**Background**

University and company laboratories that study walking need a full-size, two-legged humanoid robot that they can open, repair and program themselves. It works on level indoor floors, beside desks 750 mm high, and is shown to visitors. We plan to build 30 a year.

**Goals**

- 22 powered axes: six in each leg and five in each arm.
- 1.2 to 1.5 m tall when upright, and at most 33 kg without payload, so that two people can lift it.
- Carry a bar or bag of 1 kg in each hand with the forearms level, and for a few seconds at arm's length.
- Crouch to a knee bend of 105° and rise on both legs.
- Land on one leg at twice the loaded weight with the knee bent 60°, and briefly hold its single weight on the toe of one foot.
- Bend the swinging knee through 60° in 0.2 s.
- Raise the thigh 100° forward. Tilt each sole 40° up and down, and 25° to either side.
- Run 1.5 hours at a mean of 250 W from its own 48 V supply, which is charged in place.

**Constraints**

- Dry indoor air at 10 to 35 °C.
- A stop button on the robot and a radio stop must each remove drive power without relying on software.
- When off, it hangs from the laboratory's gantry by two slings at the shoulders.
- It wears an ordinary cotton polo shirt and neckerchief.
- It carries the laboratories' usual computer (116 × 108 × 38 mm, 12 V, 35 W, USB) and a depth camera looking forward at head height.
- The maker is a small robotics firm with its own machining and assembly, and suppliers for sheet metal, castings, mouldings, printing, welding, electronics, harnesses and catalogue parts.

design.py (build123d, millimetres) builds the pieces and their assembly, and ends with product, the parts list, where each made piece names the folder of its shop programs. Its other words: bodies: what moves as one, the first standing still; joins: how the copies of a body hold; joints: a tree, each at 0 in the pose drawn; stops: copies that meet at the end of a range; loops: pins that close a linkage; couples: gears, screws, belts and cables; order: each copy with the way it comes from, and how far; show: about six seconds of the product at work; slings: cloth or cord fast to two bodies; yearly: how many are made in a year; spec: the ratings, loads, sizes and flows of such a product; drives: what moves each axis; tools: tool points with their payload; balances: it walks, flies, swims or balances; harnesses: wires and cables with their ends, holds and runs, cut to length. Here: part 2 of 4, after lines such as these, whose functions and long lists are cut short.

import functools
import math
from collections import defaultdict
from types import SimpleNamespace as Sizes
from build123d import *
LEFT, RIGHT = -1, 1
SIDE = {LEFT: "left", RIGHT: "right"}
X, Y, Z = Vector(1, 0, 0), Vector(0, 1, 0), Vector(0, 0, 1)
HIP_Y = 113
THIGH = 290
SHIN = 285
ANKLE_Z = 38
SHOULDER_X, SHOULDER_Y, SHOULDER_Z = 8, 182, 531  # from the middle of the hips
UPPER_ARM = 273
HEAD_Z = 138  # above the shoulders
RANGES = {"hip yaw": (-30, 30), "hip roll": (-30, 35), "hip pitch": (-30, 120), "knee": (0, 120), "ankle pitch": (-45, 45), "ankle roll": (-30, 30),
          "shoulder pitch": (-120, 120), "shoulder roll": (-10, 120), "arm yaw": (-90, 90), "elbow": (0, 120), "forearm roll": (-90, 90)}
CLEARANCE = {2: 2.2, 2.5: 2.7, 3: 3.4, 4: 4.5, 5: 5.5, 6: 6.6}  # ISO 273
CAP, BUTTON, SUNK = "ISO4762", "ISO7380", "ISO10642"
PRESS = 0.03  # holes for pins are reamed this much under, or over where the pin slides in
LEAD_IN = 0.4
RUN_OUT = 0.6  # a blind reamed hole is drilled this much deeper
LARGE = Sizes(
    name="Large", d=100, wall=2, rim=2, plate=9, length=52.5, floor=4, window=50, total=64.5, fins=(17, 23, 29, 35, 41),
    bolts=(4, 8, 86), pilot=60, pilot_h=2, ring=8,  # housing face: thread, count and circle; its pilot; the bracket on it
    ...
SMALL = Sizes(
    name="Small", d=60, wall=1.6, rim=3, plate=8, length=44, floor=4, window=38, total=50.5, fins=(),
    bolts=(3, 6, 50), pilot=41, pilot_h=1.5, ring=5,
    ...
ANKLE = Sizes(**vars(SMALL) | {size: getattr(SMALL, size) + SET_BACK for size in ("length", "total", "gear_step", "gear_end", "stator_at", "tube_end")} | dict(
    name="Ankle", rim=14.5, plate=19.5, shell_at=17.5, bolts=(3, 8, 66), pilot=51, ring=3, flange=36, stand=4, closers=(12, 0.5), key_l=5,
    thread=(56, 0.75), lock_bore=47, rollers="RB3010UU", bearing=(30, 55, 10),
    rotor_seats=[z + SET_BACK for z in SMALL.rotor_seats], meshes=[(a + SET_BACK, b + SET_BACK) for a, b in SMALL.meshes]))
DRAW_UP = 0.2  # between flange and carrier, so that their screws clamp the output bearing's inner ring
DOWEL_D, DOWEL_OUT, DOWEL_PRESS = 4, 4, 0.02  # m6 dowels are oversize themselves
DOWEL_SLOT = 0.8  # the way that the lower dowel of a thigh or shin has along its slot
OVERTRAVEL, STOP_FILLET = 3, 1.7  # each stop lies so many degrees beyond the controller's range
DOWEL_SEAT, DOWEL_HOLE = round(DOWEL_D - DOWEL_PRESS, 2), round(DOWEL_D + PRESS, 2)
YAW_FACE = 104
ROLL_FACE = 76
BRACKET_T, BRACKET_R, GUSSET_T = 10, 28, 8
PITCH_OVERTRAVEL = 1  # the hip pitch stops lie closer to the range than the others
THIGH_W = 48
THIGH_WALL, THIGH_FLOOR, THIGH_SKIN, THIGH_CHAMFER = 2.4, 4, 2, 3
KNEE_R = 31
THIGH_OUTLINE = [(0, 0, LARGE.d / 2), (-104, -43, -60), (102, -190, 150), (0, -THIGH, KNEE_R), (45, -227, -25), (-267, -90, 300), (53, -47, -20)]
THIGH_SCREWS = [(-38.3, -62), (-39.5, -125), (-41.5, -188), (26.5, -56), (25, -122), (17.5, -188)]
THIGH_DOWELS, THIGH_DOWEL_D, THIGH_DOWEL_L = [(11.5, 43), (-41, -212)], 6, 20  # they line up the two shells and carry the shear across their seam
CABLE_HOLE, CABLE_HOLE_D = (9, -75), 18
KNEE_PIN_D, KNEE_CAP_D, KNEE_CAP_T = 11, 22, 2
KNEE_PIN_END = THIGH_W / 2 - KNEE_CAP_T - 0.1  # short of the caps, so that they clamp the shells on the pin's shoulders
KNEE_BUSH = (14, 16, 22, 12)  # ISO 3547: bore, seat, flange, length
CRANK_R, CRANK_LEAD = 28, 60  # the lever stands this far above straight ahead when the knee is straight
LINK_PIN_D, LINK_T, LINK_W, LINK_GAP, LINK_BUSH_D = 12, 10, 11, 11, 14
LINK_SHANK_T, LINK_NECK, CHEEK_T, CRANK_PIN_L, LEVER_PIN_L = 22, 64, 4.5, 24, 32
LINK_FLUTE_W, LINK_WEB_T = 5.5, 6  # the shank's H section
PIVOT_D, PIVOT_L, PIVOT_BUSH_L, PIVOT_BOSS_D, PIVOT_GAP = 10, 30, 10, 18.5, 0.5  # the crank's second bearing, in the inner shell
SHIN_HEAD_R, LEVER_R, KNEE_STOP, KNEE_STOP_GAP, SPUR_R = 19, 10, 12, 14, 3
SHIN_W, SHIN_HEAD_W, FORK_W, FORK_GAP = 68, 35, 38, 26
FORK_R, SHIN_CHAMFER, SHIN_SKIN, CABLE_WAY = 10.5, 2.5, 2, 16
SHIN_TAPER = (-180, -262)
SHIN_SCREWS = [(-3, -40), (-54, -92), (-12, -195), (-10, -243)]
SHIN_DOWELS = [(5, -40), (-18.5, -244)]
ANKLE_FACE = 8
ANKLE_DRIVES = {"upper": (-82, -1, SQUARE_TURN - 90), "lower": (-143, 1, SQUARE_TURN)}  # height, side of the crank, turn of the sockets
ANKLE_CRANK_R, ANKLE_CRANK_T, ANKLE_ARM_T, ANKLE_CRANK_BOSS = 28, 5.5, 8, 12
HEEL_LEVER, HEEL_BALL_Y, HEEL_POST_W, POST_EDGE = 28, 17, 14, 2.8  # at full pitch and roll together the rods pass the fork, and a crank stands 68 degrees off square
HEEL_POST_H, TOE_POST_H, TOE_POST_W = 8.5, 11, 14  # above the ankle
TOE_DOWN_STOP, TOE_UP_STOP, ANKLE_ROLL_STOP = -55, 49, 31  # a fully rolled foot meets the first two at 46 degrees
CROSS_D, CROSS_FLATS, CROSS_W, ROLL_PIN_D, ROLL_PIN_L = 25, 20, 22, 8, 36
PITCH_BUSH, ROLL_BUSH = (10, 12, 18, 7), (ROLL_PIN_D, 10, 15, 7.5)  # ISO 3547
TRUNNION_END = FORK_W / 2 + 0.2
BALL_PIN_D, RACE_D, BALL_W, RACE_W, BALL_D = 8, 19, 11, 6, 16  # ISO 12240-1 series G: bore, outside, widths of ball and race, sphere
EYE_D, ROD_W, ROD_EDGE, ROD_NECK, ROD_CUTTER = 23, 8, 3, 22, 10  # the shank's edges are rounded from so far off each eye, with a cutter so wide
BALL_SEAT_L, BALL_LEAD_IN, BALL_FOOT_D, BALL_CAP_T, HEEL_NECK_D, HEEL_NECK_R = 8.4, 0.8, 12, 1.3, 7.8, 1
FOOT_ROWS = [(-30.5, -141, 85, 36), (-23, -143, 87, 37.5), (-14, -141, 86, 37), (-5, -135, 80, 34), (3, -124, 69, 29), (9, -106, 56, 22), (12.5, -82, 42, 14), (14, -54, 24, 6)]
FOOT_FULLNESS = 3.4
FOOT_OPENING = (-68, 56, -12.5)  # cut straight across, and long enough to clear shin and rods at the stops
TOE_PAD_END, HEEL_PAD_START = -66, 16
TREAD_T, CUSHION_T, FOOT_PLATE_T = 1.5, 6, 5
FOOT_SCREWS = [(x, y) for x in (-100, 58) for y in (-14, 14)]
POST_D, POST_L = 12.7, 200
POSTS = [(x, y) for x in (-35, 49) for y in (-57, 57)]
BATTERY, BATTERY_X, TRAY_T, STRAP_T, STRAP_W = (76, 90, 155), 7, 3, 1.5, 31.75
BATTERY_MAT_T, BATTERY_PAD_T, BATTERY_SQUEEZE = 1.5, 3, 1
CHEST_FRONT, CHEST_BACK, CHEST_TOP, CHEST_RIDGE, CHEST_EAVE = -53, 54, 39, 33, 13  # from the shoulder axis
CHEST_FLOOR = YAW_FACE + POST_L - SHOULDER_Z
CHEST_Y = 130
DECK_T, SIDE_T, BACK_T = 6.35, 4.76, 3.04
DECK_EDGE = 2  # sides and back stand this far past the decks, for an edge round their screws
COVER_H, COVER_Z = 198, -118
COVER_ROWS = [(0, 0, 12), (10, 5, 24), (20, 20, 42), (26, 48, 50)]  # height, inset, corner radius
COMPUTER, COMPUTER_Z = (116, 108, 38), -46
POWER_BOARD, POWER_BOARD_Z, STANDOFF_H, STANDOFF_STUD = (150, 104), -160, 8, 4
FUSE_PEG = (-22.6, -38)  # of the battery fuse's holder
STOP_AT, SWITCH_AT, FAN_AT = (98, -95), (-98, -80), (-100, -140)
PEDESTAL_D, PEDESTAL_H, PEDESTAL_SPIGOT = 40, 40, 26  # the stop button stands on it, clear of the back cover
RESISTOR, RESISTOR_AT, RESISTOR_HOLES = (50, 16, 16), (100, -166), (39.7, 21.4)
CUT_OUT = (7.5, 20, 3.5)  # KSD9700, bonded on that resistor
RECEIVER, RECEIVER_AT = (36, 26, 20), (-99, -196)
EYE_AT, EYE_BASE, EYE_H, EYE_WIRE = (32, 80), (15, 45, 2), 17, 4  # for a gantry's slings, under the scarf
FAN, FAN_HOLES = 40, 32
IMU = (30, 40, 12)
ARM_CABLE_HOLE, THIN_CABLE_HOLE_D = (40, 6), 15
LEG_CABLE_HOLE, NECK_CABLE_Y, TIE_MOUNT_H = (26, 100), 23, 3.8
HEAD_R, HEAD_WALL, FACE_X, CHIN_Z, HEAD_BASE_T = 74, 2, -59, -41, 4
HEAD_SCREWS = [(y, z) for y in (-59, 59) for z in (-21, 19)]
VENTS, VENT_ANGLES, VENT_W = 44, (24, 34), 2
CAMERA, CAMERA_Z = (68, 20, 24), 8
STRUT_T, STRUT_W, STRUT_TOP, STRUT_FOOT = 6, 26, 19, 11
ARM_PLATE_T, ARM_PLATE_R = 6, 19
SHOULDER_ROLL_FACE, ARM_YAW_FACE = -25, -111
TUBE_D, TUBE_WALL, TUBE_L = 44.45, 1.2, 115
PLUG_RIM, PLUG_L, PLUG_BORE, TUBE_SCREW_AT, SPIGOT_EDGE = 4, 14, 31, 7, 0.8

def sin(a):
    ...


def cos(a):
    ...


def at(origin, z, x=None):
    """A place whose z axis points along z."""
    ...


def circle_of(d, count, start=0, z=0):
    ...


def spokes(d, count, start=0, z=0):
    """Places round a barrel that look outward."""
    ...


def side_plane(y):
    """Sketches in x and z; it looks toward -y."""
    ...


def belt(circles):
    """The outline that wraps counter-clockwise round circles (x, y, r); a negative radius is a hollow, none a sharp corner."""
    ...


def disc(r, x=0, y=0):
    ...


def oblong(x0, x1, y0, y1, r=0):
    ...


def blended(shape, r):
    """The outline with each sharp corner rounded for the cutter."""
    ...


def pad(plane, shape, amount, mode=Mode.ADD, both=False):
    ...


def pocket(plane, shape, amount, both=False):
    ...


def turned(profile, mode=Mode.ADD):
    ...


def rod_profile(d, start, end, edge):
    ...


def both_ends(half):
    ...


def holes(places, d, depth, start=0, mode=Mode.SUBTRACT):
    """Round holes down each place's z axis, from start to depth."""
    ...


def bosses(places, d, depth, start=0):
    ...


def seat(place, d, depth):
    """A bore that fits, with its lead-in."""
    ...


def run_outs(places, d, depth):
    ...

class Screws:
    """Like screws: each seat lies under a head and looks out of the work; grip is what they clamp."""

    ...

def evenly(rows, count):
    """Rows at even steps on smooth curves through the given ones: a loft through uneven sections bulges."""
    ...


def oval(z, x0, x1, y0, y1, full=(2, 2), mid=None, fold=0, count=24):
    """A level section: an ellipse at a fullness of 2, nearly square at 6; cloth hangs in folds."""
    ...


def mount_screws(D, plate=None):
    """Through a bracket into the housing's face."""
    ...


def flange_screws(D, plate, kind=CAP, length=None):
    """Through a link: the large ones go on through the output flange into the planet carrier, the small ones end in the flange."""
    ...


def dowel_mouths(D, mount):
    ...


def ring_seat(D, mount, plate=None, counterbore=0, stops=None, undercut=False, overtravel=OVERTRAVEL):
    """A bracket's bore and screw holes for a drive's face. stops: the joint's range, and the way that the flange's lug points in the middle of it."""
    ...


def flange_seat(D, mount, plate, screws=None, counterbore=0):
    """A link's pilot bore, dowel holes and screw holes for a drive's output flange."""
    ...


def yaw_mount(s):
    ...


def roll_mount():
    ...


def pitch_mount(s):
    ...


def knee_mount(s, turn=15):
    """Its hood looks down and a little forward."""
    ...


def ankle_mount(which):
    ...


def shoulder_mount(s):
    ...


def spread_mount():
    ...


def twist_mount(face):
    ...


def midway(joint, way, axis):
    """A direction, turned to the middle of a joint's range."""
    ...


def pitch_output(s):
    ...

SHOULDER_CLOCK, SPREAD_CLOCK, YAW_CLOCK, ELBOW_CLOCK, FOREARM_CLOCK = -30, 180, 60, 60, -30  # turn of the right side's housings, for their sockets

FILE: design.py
def make_roll_bracket():
    """Sits on the roll flange and holds the pitch drive inboard of the thigh; drawn for the left leg, turned over for the right."""
    back, face, r = ROLL_FACE - LARGE.stand, THIGH_W / 2 + LARGE.stand, BRACKET_R
    front, inner = back - BRACKET_T, face - LARGE.ring
    with BuildPart() as bracket:
        pad(Plane.YZ.offset(front), belt([(0, 0, r), (face, -r), (face, r)]), BRACKET_T)
        pad(side_plane(face), belt([(0, 0, LARGE.d / 2), (47, -r - 10, -10), (back, -r), (back, r), (47, r + 10, -10)]), LARGE.ring)
        pad(Plane.XY, oblong(front - 6, front, inner - 6, inner) - disc(6, front - 6, inner - 6), r, both=True)
        ring_seat(LARGE, pitch_mount(LEFT), counterbore=5, stops=(RANGES["hip pitch"], -X), overtravel=PITCH_OVERTRAVEL)
        flange_seat(LARGE, roll_mount(), BRACKET_T)
    return bracket.part


def thigh_screws(s):
    return Screws(CAP, 3, 25, 19, [at((x, -s * 19, z), Y * -s) for x, z in THIGH_SCREWS])


def thigh_dowels(k):
    """On the seam, looking out of the shell on the side k of y."""
    return [at((x, 0, z), Y * -k) for x, z in THIGH_DOWELS]


def slot_ends(dowels):
    upper, lower = (Vector(x, 0, z) for x, z in dowels)
    return [lower + (upper - lower).normalized() * k * DOWEL_SLOT / 2 for k in (-1, 1)]


def dowel_slot(shell, k, dowels, width, depth):
    """In the seam of the shell on the side k of y, in line with both dowels: the upper one places the shell, the lower one only keeps it from turning."""
    pocket(Plane.XZ, belt([(end.X, end.Z, width / 2) for end in slot_ends(dowels)]), -k * depth)
    chamfer(shell.edges(Select.LAST).filter_by_position(Axis.Y, -0.01, 0.01), LEAD_IN)


THIGH_SLOT = (THIGH_DOWELS, THIGH_DOWEL_D + PRESS, THIGH_DOWEL_L / 2 + 1)
SHIN_SLOT = (SHIN_DOWELS, DOWEL_HOLE, SMALL.dowels[1] / 2 + 1)


def knee_screws():
    return Screws(BUTTON, 6, 12, KNEE_CAP_T, [at((0, k * THIGH_W / 2, -THIGH), Y * k) for k in (-1, 1)])


LEVER = (-CRANK_R * cos(CRANK_LEAD), CRANK_R * sin(CRANK_LEAD))
KNEE_FACE = SHIN_HEAD_W / 2 + 0.1


def knee_stop(bend=0):
    """The frame of the thigh's stop block, seen from the shin at that bend. The lever lands on one side of the block, the spur on the next."""
    return Rot(0, 0, 180 - CRANK_LEAD - OVERTRAVEL - math.degrees(math.acos((SHIN_HEAD_R - LEVER_R) / CRANK_R)) - bend)


def make_thigh_shell(s, outer):
    """Half of a thigh, from the hip centre. The outer one carries the knee drive, the inner one sits on the pitch flange."""
    k, half = s if outer else -s, THIGH_W / 2  # k: the side of y that it lies on
    inset = lambda by: belt([(x, z, r - by) for x, z, r in THIGH_OUTLINE])
    outside = lambda x, z: at((x, k * half, z), Y * k)
    with BuildPart() as shell:
        pad(Plane.XZ, inset(0), -k * half)
        chamfer(shell.faces().sort_by(Axis((0, 0, 0), Y * k))[-1].edges(), THIGH_CHAMFER)
        room = inset(THIGH_WALL) - [Pos(x, z) * Rot(0, 0, 180 * (x < 0)) * oblong(-4.3, 15, -4.3, 4.3, 4.29) for x, z in THIGH_SCREWS]
        room -= [Pos(x, z) * Rot(0, 0, 180 if z < 0 else math.degrees(math.atan2(z, x))) * oblong(-5.5, 15, -5.5, 5.5, 5.49) for x, z in THIGH_DOWELS]
        pocket(Plane.XZ, Face(room.wire().offset_2d(-3.3).offset_2d(3.3)), k * (THIGH_FLOOR - half))
        pocket(Plane.XZ, belt([(-60, -340), (60, -340), (60, -236), (0, -236), (-20, -262), (-60, -262)]), k * (THIGH_FLOOR - half))  # open for the shin
        pocket(Plane.XZ, belt([(-26, -98, 8), (-28, -205, 8), (-26, -228, 8), (1, -228, 8), (12, -98, 8)]), k * (THIGH_SKIN - half))
        bosses([outside(0, -THIGH)], KNEE_BUSH[2] + 8, half - KNEE_FACE - 0.4)
        bosses([outside(0, -THIGH)], KNEE_BUSH[2], half - KNEE_FACE)
        block = Pos(0, -THIGH) * knee_stop() * Pos(SHIN_HEAD_R, SHIN_HEAD_R) * oblong(0, KNEE_STOP, 0, KNEE_STOP, 3)
        pad(side_plane(k * KNEE_STOP_GAP / 2), block, k * (KNEE_STOP_GAP / 2 - half))
        holes([outside(0, -THIGH)], KNEE_CAP_D + 0.6, KNEE_CAP_T)
        seat(at((0, k * KNEE_FACE, -THIGH), Y * -k), KNEE_PIN_D, half)
        seat(outside(*CABLE_HOLE), CABLE_HOLE_D, THIGH_FLOOR)
        for mouth in thigh_dowels(k)[:2 if outer else 1]:
            seat(mouth, THIGH_DOWEL_D + (-DOWEL_PRESS if outer else PRESS), THIGH_DOWEL_L / 2 + (not outer))
            run_outs([mouth], THIGH_DOWEL_D, THIGH_DOWEL_L / 2 + (not outer))
        if outer:
            ring_seat(LARGE, knee_mount(s), THIGH_FLOOR)
            thigh_screws(s).tap()
        else:
            dowel_slot(shell, k, *THIGH_SLOT)
            bosses([outside(0, 0)], 2 * BRACKET_R, LARGE.ring)
            flange_seat(LARGE, pitch_output(s), LARGE.ring)
            bosses([pivot_mouth(s)], PIVOT_BOSS_D, PIVOT_BUSH_L)
            seat(pivot_mouth(s), LARGE.out_pilot, half)  # one bore takes the pitch flange's pilot and the crank's ISO 3547 bush
            thigh_screws(s).clear(counterbore=6)
    return shell.part


CRANK_T = THIGH_W / 2 - LARGE.stand - LINK_GAP / 2
CRANK_TOP = LARGE.stand + CRANK_T + LINK_GAP + CHEEK_T
PIVOT_DEPTH = PIVOT_L - PIVOT_GAP - PIVOT_BUSH_L
WEDGE_ANGLE = 90 - CRANK_LEAD - OVERTRAVEL
WEDGE_TIP = CRANK_R - (LINK_W / 2 + 0.7) / sin(WEDGE_ANGLE)
CRANK_WEDGE = [(WEDGE_TIP, 0), *((WEDGE_TIP - 50 * cos(WEDGE_ANGLE), k * 50 * sin(WEDGE_ANGLE)) for k in (1, -1))]


def pivot_mouth(s):
    return pitch_output(s) * Pos(0, 0, LARGE.stand + THIGH_W - CRANK_TOP - PIVOT_GAP)


def crank_screws():
    return flange_screws(LARGE, CRANK_T - 5.3, length=25)


def make_knee_crank():
    """A fork, in the frame of its drive: a wedge between the link's ways in the two legs carries the second cheek.
    The link lies between two bearings: of its 8.6 kN at most, the pivot in the inner shell takes 5.8 and the drive 2.8."""
    with BuildPart() as crank:
        pad(Plane.XY.offset(LARGE.stand), belt([(0, 0, 22), (CRANK_R, 0, 10.5)]), CRANK_TOP - LARGE.stand)
        pocket(Plane.XY.offset(LARGE.stand + CRANK_T), disc(50) - belt(CRANK_WEDGE), LINK_GAP)
        flange_seat(LARGE, Location(), DOWEL_OUT + 1, crank_screws(), counterbore=CRANK_TOP)
        run_outs([at((0, 0, LARGE.stand), -Z)], LARGE.out_pilot, DOWEL_OUT + 1)
        run_outs(dowel_mouths(LARGE, Location()), DOWEL_HOLE, DOWEL_OUT + 1)
        pin = Pos(CRANK_R, 0, CRANK_TOP)
        seat(pin, LINK_PIN_D - PRESS, CRANK_PIN_L - RUN_OUT)
        run_outs([pin], LINK_PIN_D, CRANK_PIN_L - RUN_OUT)
        holes([pin], LINK_PIN_D - 3, CRANK_TOP)  # a punch drives the pin out
        seat(Pos(0, 0, CRANK_TOP), PIVOT_D - PRESS, CRANK_TOP)  # reamed in one set-up with the pilot bore
    return crank.part


def make_knee_link():
    """At the ends of its way the drive's peak puts 8.6 kN in it: 71 MPa on the bushes, and half of what buckles the shank."""
    eye, half, sweep = LINK_BUSH_D / 2 + 3.5, LINK_W / 2, 20
    with BuildPart() as link:
        pad(Plane.XY, belt([(0, 0, eye), (18, -half - sweep, -sweep), (THIGH - 18, -half - sweep, -sweep), (THIGH, 0, eye), (THIGH - 18, half + sweep, -sweep), (18, half + sweep, -sweep)]), LINK_T / 2, both=True)
        pad(Plane.XY, oblong(LINK_NECK, THIGH - LINK_NECK, -half, half), LINK_SHANK_T / 2, both=True)
        for k in (-1, 1):
            pocket(Plane.XY.offset(k * LINK_WEB_T / 2), oblong(LINK_NECK + 5, THIGH - LINK_NECK - 5, -LINK_FLUTE_W / 2, LINK_FLUTE_W / 2, 2.6), k * LINK_SHANK_T)
        for x in (0, THIGH):
            seat(Pos(x, 0, LINK_T / 2), LINK_BUSH_D, LINK_T)  # ISO 3547 bush
    return link.part


KNEE_PIN_HALF = [(KNEE_BUSH[0] / 2 - 0.01, KNEE_FACE, 0.3), (KNEE_PIN_D / 2 - 0.005, KNEE_FACE), (KNEE_PIN_D / 2 - 0.005, KNEE_PIN_END, LEAD_IN), (0, KNEE_PIN_END)]
KNEE_PIN_PROFILE = both_ends(KNEE_PIN_HALF)
KNEE_CAP_PROFILE = [(CLEARANCE[6] / 2, -KNEE_CAP_T), (KNEE_CAP_D / 2, -KNEE_CAP_T), (KNEE_CAP_D / 2, 0, 0.6), (CLEARANCE[6] / 2, 0)]


def make_knee_pin():
    with BuildPart() as pin:
        turned(KNEE_PIN_PROFILE)
        knee_screws().on(Rot(90, 0, 0) * Pos(0, 0, THIGH)).tap()
    return pin.part


def make_knee_cap():
    with BuildPart() as cap:
        turned(KNEE_CAP_PROFILE)
    return cap.part


def shin_screws():
    return Screws(CAP, 3, 20, 14, [at((x, -14, z), -Y) for x, z in SHIN_SCREWS])


def fork_room():
    """Between the fork's cheeks, from the ankle. A tooth hangs from its roof: the foot's posts land on its two flanks."""
    on_foot = lambda pitch, x, z: tuple((Rot(0, 0, -pitch) * Pos(x, z)).position)[:2]
    return belt([(-60, -40), (60, -40), on_foot(TOE_DOWN_STOP, 60, HEEL_POST_H), on_foot(TOE_DOWN_STOP, POST_FACE + 3, HEEL_POST_H), on_foot(TOE_UP_STOP, -POST_FACE - 2, TOE_POST_H),
                 (*on_foot(TOE_UP_STOP, -21, TOE_POST_H - 4.2), 4.2), (-60, SHIN + SHIN_TAPER[1] + 3)])


def make_shin_shell(k):
    """Half of a shin, from the knee, on the side k of y; both legs take the same pair."""
    half, back, (taper_top, taper_end) = SHIN_W / 2, ANKLE_FACE + ANKLE.ring, SHIN_TAPER
    inside = lambda x, y, z: at((x, k * y, z), Y * -k)
    spur = (knee_stop(RANGES["knee"][1] + OVERTRAVEL) * Pos(SHIN_HEAD_R + KNEE_STOP / 2, SHIN_HEAD_R - SPUR_R)).position
    with BuildPart() as shell:
        pad(Plane.XZ, belt([(*LEVER, LEVER_R), (-36, -10, -15), (-9.5, -83, 51), (-9, -168, 40), (0, -SHIN, FORK_R), (13.5, -260, -12), (back - 60, -218, 60), (back + 20, -36, -20), (0, 0, SHIN_HEAD_R)]), -k * half)
        chamfer(shell.faces().sort_by(Axis((0, 0, 0), Y * k))[-1].edges(), SHIN_CHAMFER)
        pocket(side_plane(k * SHIN_HEAD_W / 2), belt([(0, 0, KNEE_R + 2), (60, -57), (60, 60), (-60, 60)]), -k * half)  # the thigh swings here
        pad(Plane.XZ, belt([(0, 0, SHIN_HEAD_R), (0, -40), (back, -40), (back + 12, -37, -12), (spur.X, spur.Y, SPUR_R)]), -k * SHIN_HEAD_W / 2)
        taper = [(k * half, taper_top), (k * FORK_W / 2, taper_end), (k * FORK_W / 2, -320), (k * 50, -320), (k * 50, taper_top)]
        pocket(Plane.YZ, belt(taper), 100, both=True)
        bay = belt([(ANKLE_FACE - 4.2, -49.7, 4.2), (-40, -49.7, 4.2), (-42.5, -53, 4.2), (-52.5, -76, 4.2), (*SHIN_SCREWS[1], -4.2), (-51, -106, 4.2), (-42.2, -173.5, 4.2), (ANKLE_FACE - 4.2, -173.5, 4.2)])
        pocket(Plane.XZ, bay, k * (SHIN_SKIN - half))
        pocket(Plane.XZ, belt([(-60, -20), (-20, -20), (-15.8, -29.8, 4.2), (60, -34), (60, 60), (-60, 60)]), -k * LINK_GAP / 2)  # for the knee link and the cable
        pocket(Plane.XZ, belt([(-45, -55, 4.2), (-16, -52, 4.2), (-16, -28, 4.2), (-20, -29, 4.2)]), -k * CABLE_WAY)  # the cable's way into the bay
        posts = [disc(4.5, *SHIN_SCREWS[2])]
        pocket(Plane.XZ, belt([(-38, -184.5, 4.2), (-31.4, -204.2, 4.2), (2.8, -204.2, 4.2), (2.8, -184.5, 4.2)]) - posts, -k * 26.6)
        pocket(Plane.XZ, belt([(-31.4, -204.2, 4.2), (-20.5, -234, 4.2), (0, -234, 4.2), (2.8, -204.2, 4.2)]), -k * 21)
        pocket(Plane.XZ, Pos(0, -SHIN) * fork_room(), -k * FORK_GAP / 2)
        holes([at((0, k * SHIN_HEAD_W / 2, 0), Y * k)], KNEE_BUSH[2] + 1, 1)
        seat(knee_bush_place(k), KNEE_BUSH[1], half)
        seat(inside(0, FORK_GAP / 2, -SHIN), PITCH_BUSH[1], half)
        seat(inside(LEVER[0], LINK_GAP / 2, LEVER[1]), LINK_PIN_D - k * PRESS, half)
        if k < 0:
            dowel_slot(shell, k, *SHIN_SLOT)
        for x, z in SHIN_DOWELS[:2 if k > 0 else 1]:
            seat(inside(x, 0, z), DOWEL_SEAT if k > 0 else DOWEL_HOLE, SMALL.dowels[1] / 2 + (k < 0))
            run_outs([inside(x, 0, z)], DOWEL_D, SMALL.dowels[1] / 2 + (k < 0))
        for which in ANKLE_DRIVES:
            holes([ankle_mount(which)], ANKLE.pilot + 0.2, 0, -ANKLE.ring)
            mount_screws(ANKLE).on(ankle_mount(which)).clear()
        shin_screws().clear(counterbore=half) if k < 0 else shin_screws().tap()
    return shell.part


def knee_bush_place(k):
    return at((0, k * (SHIN_HEAD_W / 2 - 1), 0), Y * k)


CRANK_BALL_X = ANKLE_FACE + ANKLE.stand + ANKLE_CRANK_BOSS + BALL_W / 2
ROD_PATH = (ROD_W + ROD_CUTTER) / 2 - ROD_EDGE
BALL_JOURNAL, BALL_FACE, COLLAR_R = BALL_PIN_D - 0.02, BALL_W / 2, BALL_D / 2 - 0.01
HEEL_PIN_END, HEEL_SHOULDER = HEEL_BALL_Y - BALL_FACE + BALL_SEAT_L, HEEL_BALL_Y - BALL_FACE
HEEL_PIN_PROFILE = both_ends([(BALL_FOOT_D / 2, HEEL_SHOULDER), (BALL_JOURNAL / 2, HEEL_SHOULDER), (BALL_JOURNAL / 2, HEEL_PIN_END, LEAD_IN), (0, HEEL_PIN_END)])
HEEL_NECK = (HEEL_NECK_D / 2 + HEEL_NECK_R, HEEL_BALL_Y - math.sqrt((COLLAR_R + HEEL_NECK_R) ** 2 - (HEEL_NECK_D / 2 + HEEL_NECK_R) ** 2))  # the centre of its hollow
CAP_FOOT, CAP_TOP = BALL_SEAT_L - BALL_FACE + DRAW_UP, BALL_FACE + BALL_CAP_T
BALL_CAP_PROFILE = [(CLEARANCE[4] / 2, CAP_FOOT), (BALL_JOURNAL / 2, CAP_FOOT, 0.3), (BALL_JOURNAL / 2, BALL_FACE), (BALL_FOOT_D / 2, BALL_FACE), (BALL_FOOT_D / 2, CAP_TOP), (CLEARANCE[4] / 2, CAP_TOP)]


def crank_ball():
    return Pos(ANKLE_CRANK_R, 0, CRANK_BALL_X - ANKLE_FACE)


def heel_ball(k):
    return at((HEEL_LEVER, k * HEEL_BALL_Y, 0), Y * k)


def ball_screw():
    """From a ball's centre. It only clamps the ball on its pin, which carries the rod's force."""
    return Screws(BUTTON, 4, 10, CAP_TOP - CAP_FOOT + DRAW_UP, [Pos(0, 0, CAP_TOP)])


def ankle_crank_screws():
    return flange_screws(ANKLE, ANKLE_CRANK_T, SUNK, 12)


def make_ankle_crank():
    """In the frame of its drive, from bar that is sold tempered to 30 HRC; the ball's pin is in one piece with it. The other rod passes over its hub."""
    foot, outline, face = crank_ball() * Pos(0, 0, -BALL_FACE), belt([(0, 0, 16), (ANKLE_CRANK_R, 0, 7)]), Plane.XY.offset(ANKLE.stand)
    with BuildPart() as crank:
        pad(face, outline, ANKLE_CRANK_T)
        pad(face, outline & oblong(16, 2 * ANKLE_CRANK_R, -16, 16), ANKLE_ARM_T)
        bosses([foot], BALL_FOOT_D, ANKLE_CRANK_BOSS)
        bosses([foot], BALL_JOURNAL, 0, -BALL_SEAT_L)
        chamfer(crank.edges().group_by(Axis.Z)[-1], BALL_LEAD_IN)
        flange_seat(ANKLE, Location(), ANKLE_CRANK_T, ankle_crank_screws())
        ball_screw().on(crank_ball()).tap()
    return crank.part


def make_heel_pin():
    """Pressed into the heel post. Each collar carries its ball's sphere on down to a neck, so that the race is borne all round to 34 degrees of tilt and free to 36."""
    r, z = HEEL_NECK
    with BuildPart() as pin:
        turned(HEEL_PIN_PROFILE)
        hollow = belt([(r + 3 - HEEL_NECK_R / sin(45), z - 3), (BALL_D, z), (BALL_D, HEEL_BALL_Y), (COLLAR_R, HEEL_BALL_Y + 1), (0, HEEL_BALL_Y, -COLLAR_R), (r, z, HEEL_NECK_R - 0.001)])
        for turn in (0, 180):
            revolve(Rot(turn, 0, 0) * (Plane.XZ * hollow), Axis.Z, mode=Mode.SUBTRACT)
            ball_screw().on(Rot(turn, 0, 0) * Pos(0, 0, HEEL_BALL_Y)).tap()
    return pin.part


def make_ball_cap():
    """From a ball's centre: it is centred in the bore, and carries the sphere on outward."""
    with BuildPart() as cap:
        turned(BALL_CAP_PROFILE)
        Sphere(COLLAR_R, mode=Mode.INTERSECT)
    return cap.part


def rod_centres(which):
    """From ball to ball, and a little more than with crank and sole square to the shin, so that the crank swings as far up as down."""
    return round(math.hypot(HEEL_LEVER - CRANK_BALL_X, ANKLE_CRANK_R - HEEL_BALL_Y, SHIN + ANKLE_DRIVES[which][0]) + 0.4, 1)


def rod_eyes(which):
    """The lower one's bore runs across the foot, the upper one's fore and aft."""
    return at((0, 0, 0), Y), at((0, 0, rod_centres(which)), X)


def make_ankle_rod(which):
    """In one piece, from the heel's ball."""
    length, half, r, sweep = rod_centres(which), ROD_W / 2, EYE_D / 2, 12
    side = [(half + sweep, ROD_NECK - 1, -sweep), (half, length - ROD_NECK - 6), (RACE_W / 2 + sweep, length - ROD_NECK + 1, -sweep), (RACE_W / 2, length + EYE_D)]
    outline = belt([(0, 0, r), *side, *((-x, *rest) for x, *rest in side[::-1])])
    edge = (oblong(half - ROD_EDGE, ROD_PATH, half - ROD_EDGE, ROD_W) - disc(ROD_EDGE, half - ROD_EDGE, half - ROD_EDGE)).face()
    with BuildPart() as rod:
        pad(Plane.XZ, outline, EYE_D, both=True)
        pad(Plane((0, 0, length), -Y, X), outline, EYE_D, Mode.INTERSECT, both=True)
        for i, j in ((1, 1), (1, -1), (-1, 1), (-1, -1)):
            ends = [Plane((0, 0, z), X * i, Z * i * j) * edge for z in (ROD_NECK, length - ROD_NECK)]
            extrude(ends[0], length - 2 * ROD_NECK, dir=Z, mode=Mode.SUBTRACT)
            for end, k in zip(ends, (-1, 1)):
                revolve(end, Axis((i * ROD_PATH, 0, end.center().Z), Y * i * k), 90, mode=Mode.SUBTRACT)
        for eye in rod_eyes(which):
            seat(eye * Pos(0, 0, RACE_W / 2), RACE_D - DOWEL_PRESS, RACE_W)
    return rod.part


def make_rod(d, length, thread, stud):
    """Bright bar, tapped at both ends."""
    with BuildPart() as rod:
        turned(rod_profile(d, 0, length, LEAD_IN))
        Screws(CAP, thread, stud, 0, [Rot(180, 0, 0), Pos(0, 0, length)]).tap()
    return rod.part


def cross_screws():
    return Screws(BUTTON, 6, 8, 1.6, [at((0, 0, k * (TRUNNION_END + 1.6)), Z * k) for k in (-1, 1)])

def cross_profile():
    journal, collar, face = PITCH_BUSH[0] / 2 - 0.01, PITCH_BUSH[2] / 2, FORK_GAP / 2 - 1.1
    return both_ends([(CROSS_D / 2, CROSS_W / 2, 1), (collar, CROSS_W / 2), (collar, face), (journal, face), (journal, TRUNNION_END, 0.3), (0, TRUNNION_END)])


def make_ankle_cross():
    """Its trunnions, along z, are the pitch axis; the roll pin runs through along x."""
    with BuildPart() as cross:
        turned(cross_profile())
        Box(CROSS_FLATS, 2 * CROSS_D, 2 * TRUNNION_END, mode=Mode.INTERSECT)
        for k in (-1, 1):
            seat(at((k * CROSS_FLATS / 2, 0, 0), X * k, Z), ROLL_BUSH[1], CROSS_FLATS)
        cross_screws().tap()
    return cross.part


SOLE_Z = TREAD_T + CUSHION_T - ANKLE_Z
POST_FACE = CROSS_FLATS / 2 + 1.1
ROLL_PIN_END, KNOCK_OUT_D, HEEL_POST_END = 17.5, 3.2, HEEL_LEVER + 9.5
FOOT_POSTS = [(ROLL_PIN_END - ROLL_PIN_L, -POST_FACE, TOE_POST_W, TOE_POST_H), (POST_FACE, HEEL_POST_END, HEEL_POST_W, HEEL_POST_H)]


def roll_pin_mouth():
    return at((ROLL_PIN_END - ROLL_PIN_L, 0, 0), -X)


def heel_pin_mouth():
    return at((HEEL_LEVER, HEEL_POST_W / 2, 0), Y)


def knock_out():
    return at((HEEL_POST_END, 0, 0), X)


def foot_screws():
    return Screws(SUNK, 3, 10, FOOT_PLATE_T, [at((x, y, SOLE_Z), -Z) for x, y in FOOT_SCREWS])


def foot_sections(inset=0, drop=0):
    return [oval(z - drop, toe + inset, heel - inset, inset - half, half - inset, (FOOT_FULLNESS, FOOT_FULLNESS)) for z, toe, heel, half in evenly(FOOT_ROWS, 14)]


def make_foot_plate():
    """From the ankle. Two posts hold the roll pin and stop the pitch; the fork lands on their plinth at the end of the roll."""
    with BuildPart() as plate:
        pad(Plane.XY.offset(SOLE_Z), belt([(-112, 0, 23), (-28, 0, 30), (56, 0, 23), (-27, 0, 30)]), FOOT_PLATE_T)
        pad(Plane.XY.offset(SOLE_Z), oblong(FOOT_POSTS[0][0], HEEL_POST_END, -13, 13, 3), -SOLE_Z - FORK_R * cos(ANKLE_ROLL_STOP) - FORK_W / 2 * sin(ANKLE_ROLL_STOP))
        for start, end, width, top in FOOT_POSTS:
            side = [(width / 2, SOLE_Z), (width / 2, top - POST_EDGE), (width / 2 - POST_EDGE, top)]
            pad(Plane.YZ.offset(start), belt(side + [(-y, z) for y, z in side[::-1]]), end - start)
        for start, end in ((-126, -107), (-93, -36)):
            pocket(Plane.XY.offset(SOLE_Z + 2), oblong(start, end, -13, 13, 8.5), FOOT_PLATE_T)
        seat(roll_pin_mouth(), ROLL_PIN_D - PRESS, ROLL_PIN_L)
        with Locations(roll_pin_mouth() * Pos(0, 0, -ROLL_PIN_L)):
            Cone(0, ROLL_PIN_D / 2 - 0.1, 0.3 * ROLL_PIN_D, align=(Align.CENTER, Align.CENTER, Align.MAX), mode=Mode.SUBTRACT)
        holes([knock_out()], KNOCK_OUT_D, HEEL_POST_END - ROLL_PIN_END)  # a punch drives the pin out
        seat(heel_pin_mouth(), BALL_FOOT_D - PRESS, HEEL_POST_W)
        foot_screws().clear()
    return plate.part


def make_foot_upper():
    front, back, low = FOOT_OPENING
    with BuildPart() as upper:
        loft(foot_sections())
        loft(foot_sections(2, 1.5), mode=Mode.SUBTRACT)
        with BuildPart():
            bosses(foot_screws().seats, 9, ANKLE_Z + 20, FOOT_PLATE_T)
            loft(foot_sections(1, 0.7), mode=Mode.INTERSECT)
        pocket(Plane.XZ, belt([(front - 2, 30), (front + 20, low + 16, 16), (back - 19, low + 14, 14), (back + 4, 30)]), 50, both=True)
        foot_screws().insert_holes()
    return upper.part


def make_sole_pad(toe, thickness):
    """A layer of the toe's or the heel's pad."""
    _, tip, heel, half = FOOT_ROWS[0]
    way, end, cut = (-1, -tip, -TOE_PAD_END) if toe else (1, heel, HEEL_PAD_START)
    with BuildPart() as layer:
        side = [(cut + 2, half - 2, 2), (end - 24.5, 6.5, 24.5)]
        outline = belt([(x, -y, r) for x, y, r in side] + side[::-1])
        pad(Plane.XY, outline if way > 0 else Rot(0, 0, 180) * outline, thickness)
        holes([Pos(x, y, thickness) for x, y in FOOT_SCREWS], 7, thickness)  # the upper's screws come out through these
    return layer.part


# ---------------------------------------------------------------- Trunk

BATTERY_SOCKET_Y, CHARGE_SOCKET, BATTERY_Z = 36, (29, 50), TRAY_T + BATTERY_MAT_T
STRAP_TOP = BATTERY_Z + BATTERY[2] + BATTERY_PAD_T - BATTERY_SQUEEZE
WAIST_POST = (POST_D, POST_L, 6, 14)
STRAP_X, STRAP_R = BATTERY[0] / 2 + TRAY_T + 0.5, 2
STRAP_SCREW_X, STRAP_TOE = STRAP_X + 11.5, STRAP_X + 17.5


def post_screws(z, way, grip):
    return Screws(SUNK, 6, 20, grip, [at((x, y, z), way) for x, y in POSTS])


def strap_screws():
    return Screws(BUTTON, 4, 8, STRAP_T, [Pos(BATTERY_X + k * STRAP_SCREW_X, 0, STRAP_T) for k in (-1, 1)])


def tray_screws():
    return Screws(SUNK, 3, 8, TRAY_T - 1, [Pos(BATTERY_X + x, y, TRAY_T - 1) for x in (-30, 30) for y in (-38, 38)])


def make_pelvis():
    """Its top, on which the yaw drives stand, is z = 0."""
    front, back = BATTERY_X - STRAP_X - 18, BATTERY_X + STRAP_X + 18
    with BuildPart() as pelvis:
        pad(Plane.XY, belt([(0, -HIP_Y, LARGE.d / 2), (back - 20, -45, 20), (back - 20, 45, 20), (0, HIP_Y, LARGE.d / 2), (front + 20, 45, 20), (front + 20, -45, 20)]), -LARGE.ring)
        pocket(Plane.XY, oblong(BATTERY_X - 23, BATTERY_X + 23, -50, 50, 10), -LARGE.ring)
        for s in SIDE:
            ring_seat(LARGE, Pos(0, 0, -YAW_FACE) * yaw_mount(s), counterbore=5, stops=(RANGES["hip yaw"], X))
        post_screws(-LARGE.ring, -Z, LARGE.ring).clear()
        strap_screws().tap(through=LARGE.ring)
        tray_screws().tap(through=LARGE.ring)
    return pelvis.part


def make_battery_tray():
    x, y = BATTERY[0] / 2, BATTERY[1] / 2
    with BuildPart() as tray:
        pad(Plane.XY, oblong(BATTERY_X - x - TRAY_T, BATTERY_X + x + TRAY_T, -y - TRAY_T, y + TRAY_T, 8), 30)
        pocket(Plane.XY.offset(TRAY_T), oblong(BATTERY_X - x - 0.3, BATTERY_X + x + 0.3, -y - 0.3, y + 0.3, 5.3), 30)
        chamfer(tray.faces().sort_by(Axis.Z)[-1].inner_wires()[0].edges(), 1)
        pocket(Plane.XY, oblong(BATTERY_X - 22, BATTERY_X + 22, -32, 32, 8), TRAY_T)
        tray_screws().clear(counterbore=1)  # the heads lie clear of the battery
    return tray.part


def make_battery_strap():
    top, t, r = STRAP_TOP, STRAP_T, STRAP_R
    with BuildPart() as strap:
        outer = [(STRAP_TOE, t), (STRAP_X + t + r, t + r, -r), (STRAP_X - r, top - r, r + t)]
        inner = [(STRAP_X - r, top - r, -r), (STRAP_X + t + r, t + r, r + t), (STRAP_TOE, 0)]
        other = lambda side: [(-x, *rest) for x, *rest in side[::-1]]
        pad(Plane.XZ, Pos(BATTERY_X, 0) * belt(outer + other(outer) + other(inner) + inner), STRAP_W / 2, both=True)
        strap_screws().clear()
    return strap.part


def make_battery_mat():
    with BuildPart() as mat:
        pad(Plane.XY, oblong(-BATTERY[0] / 2, BATTERY[0] / 2, -BATTERY[1] / 2, BATTERY[1] / 2, 5) - oblong(-22, 22, -32, 32, 8), BATTERY_MAT_T)
    return mat.part


def make_battery_pad():
    """Takes up the strap's and the pack's tolerances."""
    with BuildPart() as foam:
        pad(Plane.XY, oblong(-30, 30, -15, 15, 2), BATTERY_PAD_T)
    return foam.part


def make_battery():
    with BuildPart() as battery:
        Box(*BATTERY, align=(Align.CENTER, Align.CENTER, Align.MIN))
        fillet(battery.edges().filter_by(Axis.Z), 5)
        with Locations((0, BATTERY_SOCKET_Y, BATTERY[2])):
            Box(16, 8.6, 16, mode=Mode.SUBTRACT)  # XT60 socket
        bosses([Pos(x, BATTERY_SOCKET_Y, BATTERY[2]) for x in (-3.6, 3.6)], 4.2, 8, 0.5)
        inlet = at((BATTERY[0] / 2, *CHARGE_SOCKET), X)  # GX16 charge socket, reached under the shirt's hem
        bosses([inlet], 16, 0, -7)
        holes([inlet], 12.5, 2, -7)
    return battery.part


DECK_Z = {"floor": CHEST_FLOOR, "top": CHEST_TOP - DECK_EDGE - DECK_T}
CHEST_FOOT, NECK_FOOT = CHEST_FLOOR - DECK_EDGE, CHEST_TOP - DECK_EDGE
PANEL_X = CHEST_BACK - BACK_T


def floor_screws():
    return post_screws(CHEST_FLOOR + DECK_T, Z, DECK_T).on(Pos(-SHOULDER_X, 0, 0))


def side_screws(s, deck):
    xs = (-42, -14, 14, 42) if deck == "floor" else (-24, 0, 24)
    return Screws(SUNK, 3, 12, SIDE_T, [at((x, s * (CHEST_Y + SIDE_T), DECK_Z[deck] + DECK_T / 2), Y * s) for x in xs])


def back_screws(deck):
    return Screws(BUTTON, 3, 10, BACK_T, [at((CHEST_BACK, y, DECK_Z[deck] + DECK_T / 2), X) for y in (-78, -26, 26, 78)])


def neck_screws(struts=(-1, 1)):
    return Screws(CAP, 3, 12, DECK_T, [at((k * STRUT_FOOT, y, DECK_Z["top"]), -Z) for k in struts for y in (-8, 8)])


def imu_screws():
    return Screws(CAP, 3, 8, 3, [Pos(-SHOULDER_X, y, CHEST_FLOOR + DECK_T + 3) for y in (-25, 25)])


def computer_screws():
    return Screws(BUTTON, 3, 8, BACK_T, [at((CHEST_BACK, y, COMPUTER_Z + z), X) for y in (-47.5, 47.5) for z in (-40, 40)])


def board_places():
    """The power board's six holes, from its middle."""
    return [Pos(x * (POWER_BOARD[0] / 2 - 5), y * (POWER_BOARD[1] / 2 - 5)) for x in (-1, 0, 1) for y in (-1, 1)]


def on_panel(y, z, stand=0):
    """A place on the front of the back plate."""
    return at((PANEL_X - stand, y, z), -X, -Y)


def standoff_studs():
    return Screws(CAP, 3, STANDOFF_STUD, 0, board_places()).on(on_panel(0, POWER_BOARD_Z))


def fan_screws():
    return Screws(CAP, 3, 14, 10, [on_panel(*FAN_AT, 10) * Pos(x, y) for x in (-FAN_HOLES / 2, FAN_HOLES / 2) for y in (-FAN_HOLES / 2, FAN_HOLES / 2)])


def resistor_screws():
    return Screws(CAP, 3, 6, 2.5, [Pos(k * RESISTOR_HOLES[1] / 2, k * RESISTOR_HOLES[0] / 2, 2.5) for k in (-1, 1)])


def receiver_screws():
    return Screws(CAP, 3, 6, 2.5, [Pos(0, k * (RECEIVER[1] / 2 + 4), 2.5) for k in (-1, 1)])


def pedestal_place():
    return at((CHEST_BACK, *STOP_AT), X, -Y)


def pedestal_screws():
    return Screws(BUTTON, 3, 8, BACK_T, [place * Rot(180, 0, 0) for place in circle_of(PEDESTAL_D - 7, 3, z=-BACK_T)])


def panel_screws():
    """Those that pass through the back plate, and those that it is tapped for."""
    return ([*map(back_screws, DECK_Z), computer_screws(), pedestal_screws().on(pedestal_place())],
            [standoff_studs(), fan_screws(), resistor_screws().on(on_panel(*RESISTOR_AT)), receiver_screws().on(on_panel(*RECEIVER_AT))])


def eye_place(s):
    return Pos(EYE_AT[0], s * EYE_AT[1], NECK_FOOT)


def eye_screws():
    return Screws(BUTTON, 4, 8, EYE_BASE[2], [Pos(0, k * (EYE_BASE[1] / 2 - 6), EYE_BASE[2]) for k in (-1, 1)])


def trunk_cover_screws(back, sides=SIDE):
    x = CHEST_BACK - 10 if back else CHEST_FRONT + 10
    return Screws(SUNK, 3, 10, SIDE_T, [at((x, s * (CHEST_Y + SIDE_T), COVER_Z + z), Y * s) for s in sides for z in (-75, 61)])


def make_chest_floor():
    level = Plane.XY.offset(CHEST_FLOOR)
    with BuildPart() as floor:
        pad(level, oblong(CHEST_FRONT, PANEL_X, -CHEST_Y, CHEST_Y, 2), DECK_T)
        for s in SIDE:
            pocket(level, Pos(-17, s * 94) * oblong(-26, 27, -24, 24, 8), DECK_T)
            pocket(level, Pos(-1, s * 48) * oblong(-30, 30, -15, 15, 8), DECK_T)
            pocket(level, disc(CABLE_HOLE_D / 2, LEG_CABLE_HOLE[0], s * LEG_CABLE_HOLE[1]), DECK_T)
            side_screws(s, "floor").tap()
        for start, end in ((-44, -27), (13, 35)):
            pocket(level, oblong(start, end, -26, 26, 8), DECK_T)
        floor_screws().clear()
        back_screws("floor").tap()
        imu_screws().tap(through=DECK_T)
    return floor.part


def make_shoulder_plate():
    level = Plane.XY.offset(DECK_Z["top"])
    with BuildPart() as plate:
        side = [(PANEL_X, 90), (CHEST_RIDGE, CHEST_Y), (-CHEST_RIDGE, CHEST_Y)]
        pad(level, blended(belt([(x, -y) for x, y in side[::-1]] + side), 2), DECK_T)
        for s in SIDE:
            pocket(level, Pos(0, s * 76) * oblong(-23, 22, -41, 41, 10), DECK_T)
            eye_screws().on(eye_place(s)).tap(through=DECK_T)
            side_screws(s, "top").tap()
        pocket(level, disc(THIN_CABLE_HOLE_D / 2, STRUT_FOOT, NECK_CABLE_Y), DECK_T)  # camera cable
        back_screws("top").tap()
        neck_screws().clear()
    return plate.part


def side_plate_screws(s):
    shoulder = mount_screws(SMALL, SIDE_T).on(shoulder_mount(s) * Rot(0, 0, s * SHOULDER_CLOCK))
    return shoulder, side_screws(s, "floor"), side_screws(s, "top"), trunk_cover_screws(False, [s]), trunk_cover_screws(True, [s])


def make_side_plate(s):
    face = side_plane(s * CHEST_Y)
    with BuildPart() as plate:
        outline = belt([(CHEST_FRONT, CHEST_FOOT), (CHEST_BACK, CHEST_FOOT), (CHEST_BACK, CHEST_EAVE), (CHEST_RIDGE, CHEST_TOP), (-CHEST_RIDGE, CHEST_TOP), (CHEST_FRONT, CHEST_EAVE)])
        windows = [oblong(-35, 37, z, z + 84, 12) for z in (-214, -120)]
        pad(face, blended(outline, 2) - windows - disc(THIN_CABLE_HOLE_D / 2, *ARM_CABLE_HOLE), -s * SIDE_T)
        ring_seat(SMALL, shoulder_mount(s) * Rot(0, 0, s * SHOULDER_CLOCK), SIDE_T, stops=(RANGES["shoulder pitch"], Z))
        for screws in side_plate_screws(s)[1:]:
            screws.clear()
    return plate.part


def make_back_plate():
    half = CHEST_Y - 9
    with BuildPart() as plate:
        side = [(half, CHEST_FOOT), (half, CHEST_EAVE), (90, CHEST_TOP)]
        openings = [oblong(-40, 40, COMPUTER_Z - 50, COMPUTER_Z + 62, 10), oblong(-64, 64, POWER_BOARD_Z - 39, POWER_BOARD_Z + 39, 10),
                    disc(PEDESTAL_SPIGOT / 2 + 0.15, *STOP_AT), Pos(*SWITCH_AT) * oblong(-6.5, 6.5, -9.6, 9.6), disc(FAN / 2 - 2, *FAN_AT)]
        openings += [Pos(s * 84, -25) * oblong(-28, 28, -36, 36, 10) for s in SIDE] + [oblong(-82, -56, -105, -69, 8)]
        pad(Plane.YZ.offset(PANEL_X), blended(belt(side + [(-y, z) for y, z in side[::-1]]), 3) - openings, BACK_T)
        passing, tapped = panel_screws()
        for screws in passing:
            screws.clear()
        for screws in tapped:
            screws.tap(through=BACK_T)
    return plate.part


def trunk_cover_place(back):
    return at((CHEST_BACK if back else CHEST_FRONT, 0, COVER_Z), X if back else -X, Z)


def make_trunk_cover(back):
    x, y, here = COVER_H / 2, CHEST_Y + SIDE_T, trunk_cover_place(back).inverse()
    section = lambda high, inset, r: Pos(0, 0, high) * oblong(inset - x, x - inset, inset - y, y - inset, r)
    with BuildPart() as cover:
        loft([section(*row) for row in COVER_ROWS])
        loft([section(high - 1 - k / 5, inset + 1.6, r - 1.6) for k, (high, inset, r) in enumerate(COVER_ROWS)], mode=Mode.SUBTRACT)
        screws = trunk_cover_screws(back).on(here)
        for place in screws.seats:  # lugs inside the side plates
            p = place.position
            with Locations((p.X, math.copysign(CHEST_Y - 4, p.Y), p.Z + 4.5)):
                Box(12, 8, 19)
            with Locations((p.X, math.copysign(CHEST_Y - 2.5, p.Y), 2.5)):
                Box(12, 11, 5)
        screws.insert_holes()
        pocket(Plane.XY, Sketch([oblong(k * 12 - 2, k * 12 + 2, -45, 45, 1.9) for k in range(-4, 5)]), 40)
        if back:
            for spot, d in ((STOP_AT, PEDESTAL_D + 2), (SWITCH_AT, 30)):
                holes([here * at((CHEST_BACK, *spot), -X)], d, 40, 2)
    return cover.part


def make_power_board():
    with BuildPart() as board:
        pad(Plane.XY, oblong(-POWER_BOARD[0] / 2, POWER_BOARD[0] / 2, -POWER_BOARD[1] / 2, POWER_BOARD[1] / 2, 3), 1.6)
        holes(board_places(), 3.2, 0, -1.6)
        holes([Pos(*FUSE_PEG)], 2.4, 0, -1.6)
    return board.part


COMPUTER_PORTS = {"power": (180, 22), "bus": (0, -12), "camera": (180, 2)}  # the side, and the place along it


def computer_port(port):
    side, along = COMPUTER_PORTS[port]
    return Rot(0, 0, side) * Pos(COMPUTER[side % 180 > 0] / 2, along, COMPUTER[2] / 2)


def make_computer():
    with BuildPart() as computer:
        Box(*COMPUTER, align=(Align.CENTER, Align.CENTER, Align.MIN))
        fillet(computer.edges().filter_by(Axis.Z), 7)
        with Locations((0, 0, COMPUTER[2])), GridLocations(8, 0, 11, 1):
            Box(3, 80, 4, mode=Mode.SUBTRACT)
        for port in COMPUTER_PORTS:
            with Locations(computer_port(port)):
                Box(20, *((6, 6) if port == "power" else (9, 3.4)), mode=Mode.SUBTRACT)
        holes(computer_screws().on(on_panel(0, COMPUTER_Z).inverse()).seats, 3, BACK_T + 6)
    return computer.part


def make_imu():
    with BuildPart() as imu:
        Box(*IMU, align=(Align.CENTER, Align.CENTER, Align.MIN))
        pad(Plane.XY, oblong(-6, 6, -30, 30, 5), 3)
        imu_screws().on(Pos(SHOULDER_X, 0, -CHEST_FLOOR - DECK_T)).clear()
    return imu.part


def make_fan():
    with BuildPart() as fan:
        pad(Plane.XY, oblong(-FAN / 2, FAN / 2, -FAN / 2, FAN / 2, 3) - disc(FAN / 2 - 1), 10)
        bosses([Pos(0, 0, 9)], 20, 9)
        pad(Plane.XY, oblong(-FAN / 2, FAN / 2, -1.5, 1.5), 1.5)
        with Locations(*[p * Rot(35, 0, 0) for p in circle_of(27, 7, z=5.5)]):
            Box(9, 8, 0.8)
        fan_screws().on(on_panel(*FAN_AT).inverse()).clear()
    return fan.part


def make_brake_resistor():
    length, width, height = RESISTOR
    with BuildPart() as resistor:
        pad(Plane.XZ, oblong(0.3 - width / 2, width / 2 - 0.3, 0, height, 1), length / 2, both=True)
        for place in resistor_screws().seats:
            pad(Plane(place), oblong(-4, 4, -5, 5, 1), -2.5)
        bosses([at((0, length / 2 + 8, height / 2), Y)], 2, length + 16)  # solder tags
        resistor_screws().clear()
    return resistor.part


def make_cut_out():
    width, length, height = CUT_OUT
    with BuildPart() as switch:
        pad(Plane.XZ, oblong(-width / 2, width / 2, 0, height, 0.8), length / 2, both=True)
    return switch.part


def make_stop_receiver():
    length = RECEIVER[1]
    with BuildPart() as receiver:
        Box(*RECEIVER, align=(Align.CENTER, Align.CENTER, Align.MIN))
        pad(Plane.XY, oblong(-6, 6, -length / 2 - 8, length / 2 + 8, 4), 2.5)
        receiver_screws().clear()
    return receiver.part


def make_lifting_eye():
    width, length, base = EYE_BASE
    with BuildPart() as eye:
        with Locations((0, 0, EYE_H - 10)):
            Torus(10 - EYE_WIRE / 2, EYE_WIRE / 2, rotation=(0, 90, 0))
        split(bisect_by=Plane.XY.offset(base / 4))
        pad(Plane.XY, oblong(-width / 2, width / 2, -length / 2, length / 2, 7), base)
        eye_screws().clear()
    return eye.part


def make_stop_pedestal():
    r, spigot, top = PEDESTAL_D / 2, PEDESTAL_SPIGOT / 2, PEDESTAL_H
    with BuildPart() as pedestal:
        turned([(spigot - 1.5, -BACK_T - 1, LEAD_IN), (spigot, -BACK_T - 1, LEAD_IN), (spigot, 0), (r, 0), (r, top, 1), (8.1, top), (8.1, top - BACK_T),  # M16 panel hole
                (r - 2, top - BACK_T, 2), (r - 2, 14), (spigot - 1.5, 8)])
        pedestal_screws().insert_holes()
    return pedestal.part


def make_stop_button():
    with BuildPart() as button:
        turned([(0, -28), (7.5, -28), (7.5, -9.5), (8, -9.5), (8, 0), (10, 0), (10, 5, 1), (6.5, 5), (6.5, 13), (15, 13, 1), (15, 27, 5), (0, 27)])
    return button.part


def make_rocker_switch():
    with BuildPart() as switch:
        pad(Plane.XY, oblong(-10.5, 10.5, -7.5, 7.5, 1), 2)
        pad(Plane.XY, oblong(-9.6, 9.6, -6.5, 6.5), -14)
        pad(Plane.XZ, belt([(-9.6, -9), (9.6, -9), (10.1, -BACK_T), (-10.1, -BACK_T)]), 2, both=True)  # its catches
        pad(Plane.XZ, belt([(-7.5, 2), (7.5, 2), (7.5, 6), (0, 3.5), (-7.5, 3)]), 5, both=True)
    return switch.part


# ---------------------------------------------------------------- Neck and head

def head_base_screws(struts=(-1, 1)):
    return Screws(BUTTON, 3, 8, HEAD_BASE_T, [Pos(k * STRUT_TOP, y, CHIN_Z + HEAD_BASE_T) for k in struts for y in (-8, 8)])


def strut_screws():
    return neck_screws([1]), head_base_screws([1]).on(Pos(0, 0, HEAD_Z))


def make_neck_strut():
    """The rear one, from the shoulder axis; the front one is turned round."""
    low, high, half = NECK_FOOT, HEAD_Z + CHIN_Z, STRUT_T / 2
    with BuildPart() as strut:
        bend, sweep = low + 9, 120
        outline = belt([(STRUT_FOOT - half, low), (STRUT_FOOT + half, low), (STRUT_FOOT + half + sweep, bend, -sweep), (STRUT_TOP + half + 1.5, high), (STRUT_TOP - half, high), (STRUT_FOOT - half + sweep, bend, sweep)])
        pad(Plane.XZ, outline, STRUT_W / 2, both=True)
        for screws in strut_screws():
            screws.tap()
    return strut.part


LUG_T = 5


def head_screws():
    return Screws(CAP, 3, 16, 9 + LUG_T / 2, [at((9, y, z), X) for y, z in HEAD_SCREWS])


CAMERA_BACK = FACE_X - 3 + CAMERA[2]


def camera_screws():
    return Screws(BUTTON, 3, 8, 4, [at((CAMERA_BACK + 4, y, CAMERA_Z), X) for y in (-22.5, 22.5)])


def make_head_shell(face):
    """The face or the back of the head; they part across the crown."""
    way = -1 if face else 1
    with BuildPart() as shell:
        Sphere(HEAD_R, rotation=(0, 90, 0))
        with BuildPart(mode=Mode.SUBTRACT):
            Sphere(HEAD_R - HEAD_WALL, rotation=(0, 90, 0))
            split(bisect_by=Plane.YZ.offset(FACE_X + HEAD_WALL))
            for y, z in HEAD_SCREWS:  # bosses; the lower ones leave room for the base's lugs
                pocket(Plane.YZ.offset(way * LUG_T / 2 if z < 0 else -LUG_T / 2 if face else 0), Pos(y, z) * Rot(0, 0, math.degrees(math.atan2(z, y))) * oblong(-4.8, 20, -4.8, 4.8, 4.7), way * 50)
        split(bisect_by=Plane.XY.offset(CHIN_Z))
        split(bisect_by=Plane.YZ.offset(FACE_X))
        split(bisect_by=Plane.YZ.offset(way * 0.1), keep=Keep.BOTTOM if face else Keep.TOP)
        near, far = (HEAD_R * sin(a) for a in VENT_ANGLES)
        pocket(Plane.XY.offset(HEAD_R / 2), Sketch([Rot(0, 0, 360 * (k + 0.5) / VENTS) * oblong(near, far, -VENT_W / 2, VENT_W / 2) for k in range(VENTS)]), HEAD_R)
        pocket(Plane.XZ, disc(1.8, 0, -4), HEAD_R + 1, both=True)  # a small hole on each side
        if face:
            head_screws().insert_holes()
            pocket(Plane.YZ.offset(FACE_X), Pos(0, CAMERA_Z) * oblong(-CAMERA[0] / 2 - 0.5, CAMERA[0] / 2 + 0.5, -CAMERA[1] / 2 - 0.5, CAMERA[1] / 2 + 0.5, 9.5), HEAD_WALL)
        else:
            bosses([p for p in head_screws().seats if p.position.Z > 0], 9, head_screws().grip)
            head_screws().clear(counterbore=HEAD_R)
    return shell.part


def make_head_base():
    level = Plane.XY.offset(CHIN_Z)
    with BuildPart() as base:
        pad(level, disc(math.sqrt((HEAD_R - HEAD_WALL) ** 2 - CHIN_Z ** 2) - 0.4) - disc(THIN_CABLE_HOLE_D / 2, STRUT_TOP, NECK_CABLE_Y), HEAD_BASE_T)
        split(bisect_by=Plane.YZ.offset(FACE_X + HEAD_WALL + 0.4))
        for y, z in HEAD_SCREWS:
            if z < 0:
                lug = belt([(38, CHIN_Z + 1), (56, CHIN_Z + 1), (abs(y), z, 4.8)])
                pad(Plane.YZ if y > 0 else Plane.YZ.rotated((0, 0, 180)), lug, LUG_T / 2, both=True)
        pad(Plane.YZ.offset(CAMERA_BACK), oblong(-30, 30, CHIN_Z + 1, CAMERA_Z + 8) - oblong(-15, 15, CHIN_Z + 14, CAMERA_Z + 20, 5), 4)
        for y in (-28.5, 28.5):
            pad(side_plane(y), belt([(CAMERA_BACK + 2, CHIN_Z + 1), (CAMERA_BACK + 22, CHIN_Z + 1), (CAMERA_BACK + 2, CAMERA_Z - 6)]), 1.5, both=True)
        for screws in (head_base_screws(), head_screws(), camera_screws()):
            screws.clear()
    return base.part


def make_camera():
    with BuildPart() as camera:
        pad(Plane.YZ.offset(CAMERA_BACK), Pos(0, CAMERA_Z) * oblong(-CAMERA[0] / 2, CAMERA[0] / 2, -CAMERA[1] / 2, CAMERA[1] / 2, 9), -CAMERA[2])
        holes([at((CAMERA_BACK - CAMERA[2], y, CAMERA_Z), -X) for y in (-24, 0, 24)], 9, 1)  # lenses
        holes(camera_screws().seats, 3, 10)
        pocket(Plane.YZ.offset(CAMERA_BACK), Pos(0, CAMERA_Z) * oblong(-4.5, 4.5, -1.6, 1.6, 1.5), -7)  # USB-C socket
    return camera.part


# ---------------------------------------------------------------- Arms: shared pieces are drawn for the left one, and turned over for the right

def make_shoulder_bracket(s):
    """A left and a right one, for their stops."""
    face, front, r = SHOULDER_Y - CHEST_Y - SMALL.stand, SHOULDER_ROLL_FACE - SMALL.ring, ARM_PLATE_R
    with BuildPart() as bracket:
        pad(side_plane(-s * face), belt([(0, 0, r), (front, r), (front, -r)]), -s * ARM_PLATE_T)
        pad(Plane.YZ.offset(front), Rot(0, 0, 90 + 90 * s) * belt([(0, 0, SMALL.d / 2), (28, -r - 9, -9), (face, -r), (face, r), (28, r + 9, -9)]), SMALL.ring)
        ring_seat(SMALL, spread_mount() * Rot(0, 0, SPREAD_CLOCK), stops=(RANGES["shoulder roll"], midway("shoulder roll", -Z, X * s)))
        flange_seat(SMALL, Pos(0, -s * SHOULDER_Y, 0) * shoulder_mount(s), ARM_PLATE_T)
    return bracket.part


def make_arm_bracket():
    front, low, r = SHOULDER_ROLL_FACE - SMALL.stand - ARM_PLATE_T, ARM_YAW_FACE - SMALL.ring, ARM_PLATE_R
    with BuildPart() as bracket:
        pad(Plane.YZ.offset(front), belt([(0, 0, r), (-r, low), (r, low)]), ARM_PLATE_T)
        pad(Plane.XY.offset(low), belt([(0, 0, SMALL.d / 2), (-28, r + 9, -9), (front, r), (front, -r), (-28, -r - 9, -9)]), SMALL.ring)
        ring_seat(SMALL, twist_mount(ARM_YAW_FACE), stops=(RANGES["arm yaw"], -X), undercut=True)
        flange_seat(SMALL, spread_mount(), ARM_PLATE_T)
    return bracket.part


SPIGOT_D = TUBE_D - 2 * TUBE_WALL - 0.25
ELBOW_COLLAR = UPPER_ARM + ARM_YAW_FACE - SMALL.stand - PLUG_RIM - TUBE_L


def tube_screws(z):
    return Screws(BUTTON, 2.5, 6, (TUBE_D - SPIGOT_D) / 2, spokes(TUBE_D, 6, 30, z))


def plug_profile():
    face = SMALL.stand
    end = face + PLUG_RIM + PLUG_L
    return [(SMALL.out_pilot / 2, face, LEAD_IN), (TUBE_D / 2 - 0.2, face, 1), (TUBE_D / 2 - 0.2, face + PLUG_RIM), (SPIGOT_D / 2, face + PLUG_RIM), (SPIGOT_D / 2, end, SPIGOT_EDGE), (PLUG_BORE / 2, end),
            (PLUG_BORE / 2, face + ARM_PLATE_T), (SMALL.out_pilot / 2, face + ARM_PLATE_T)]
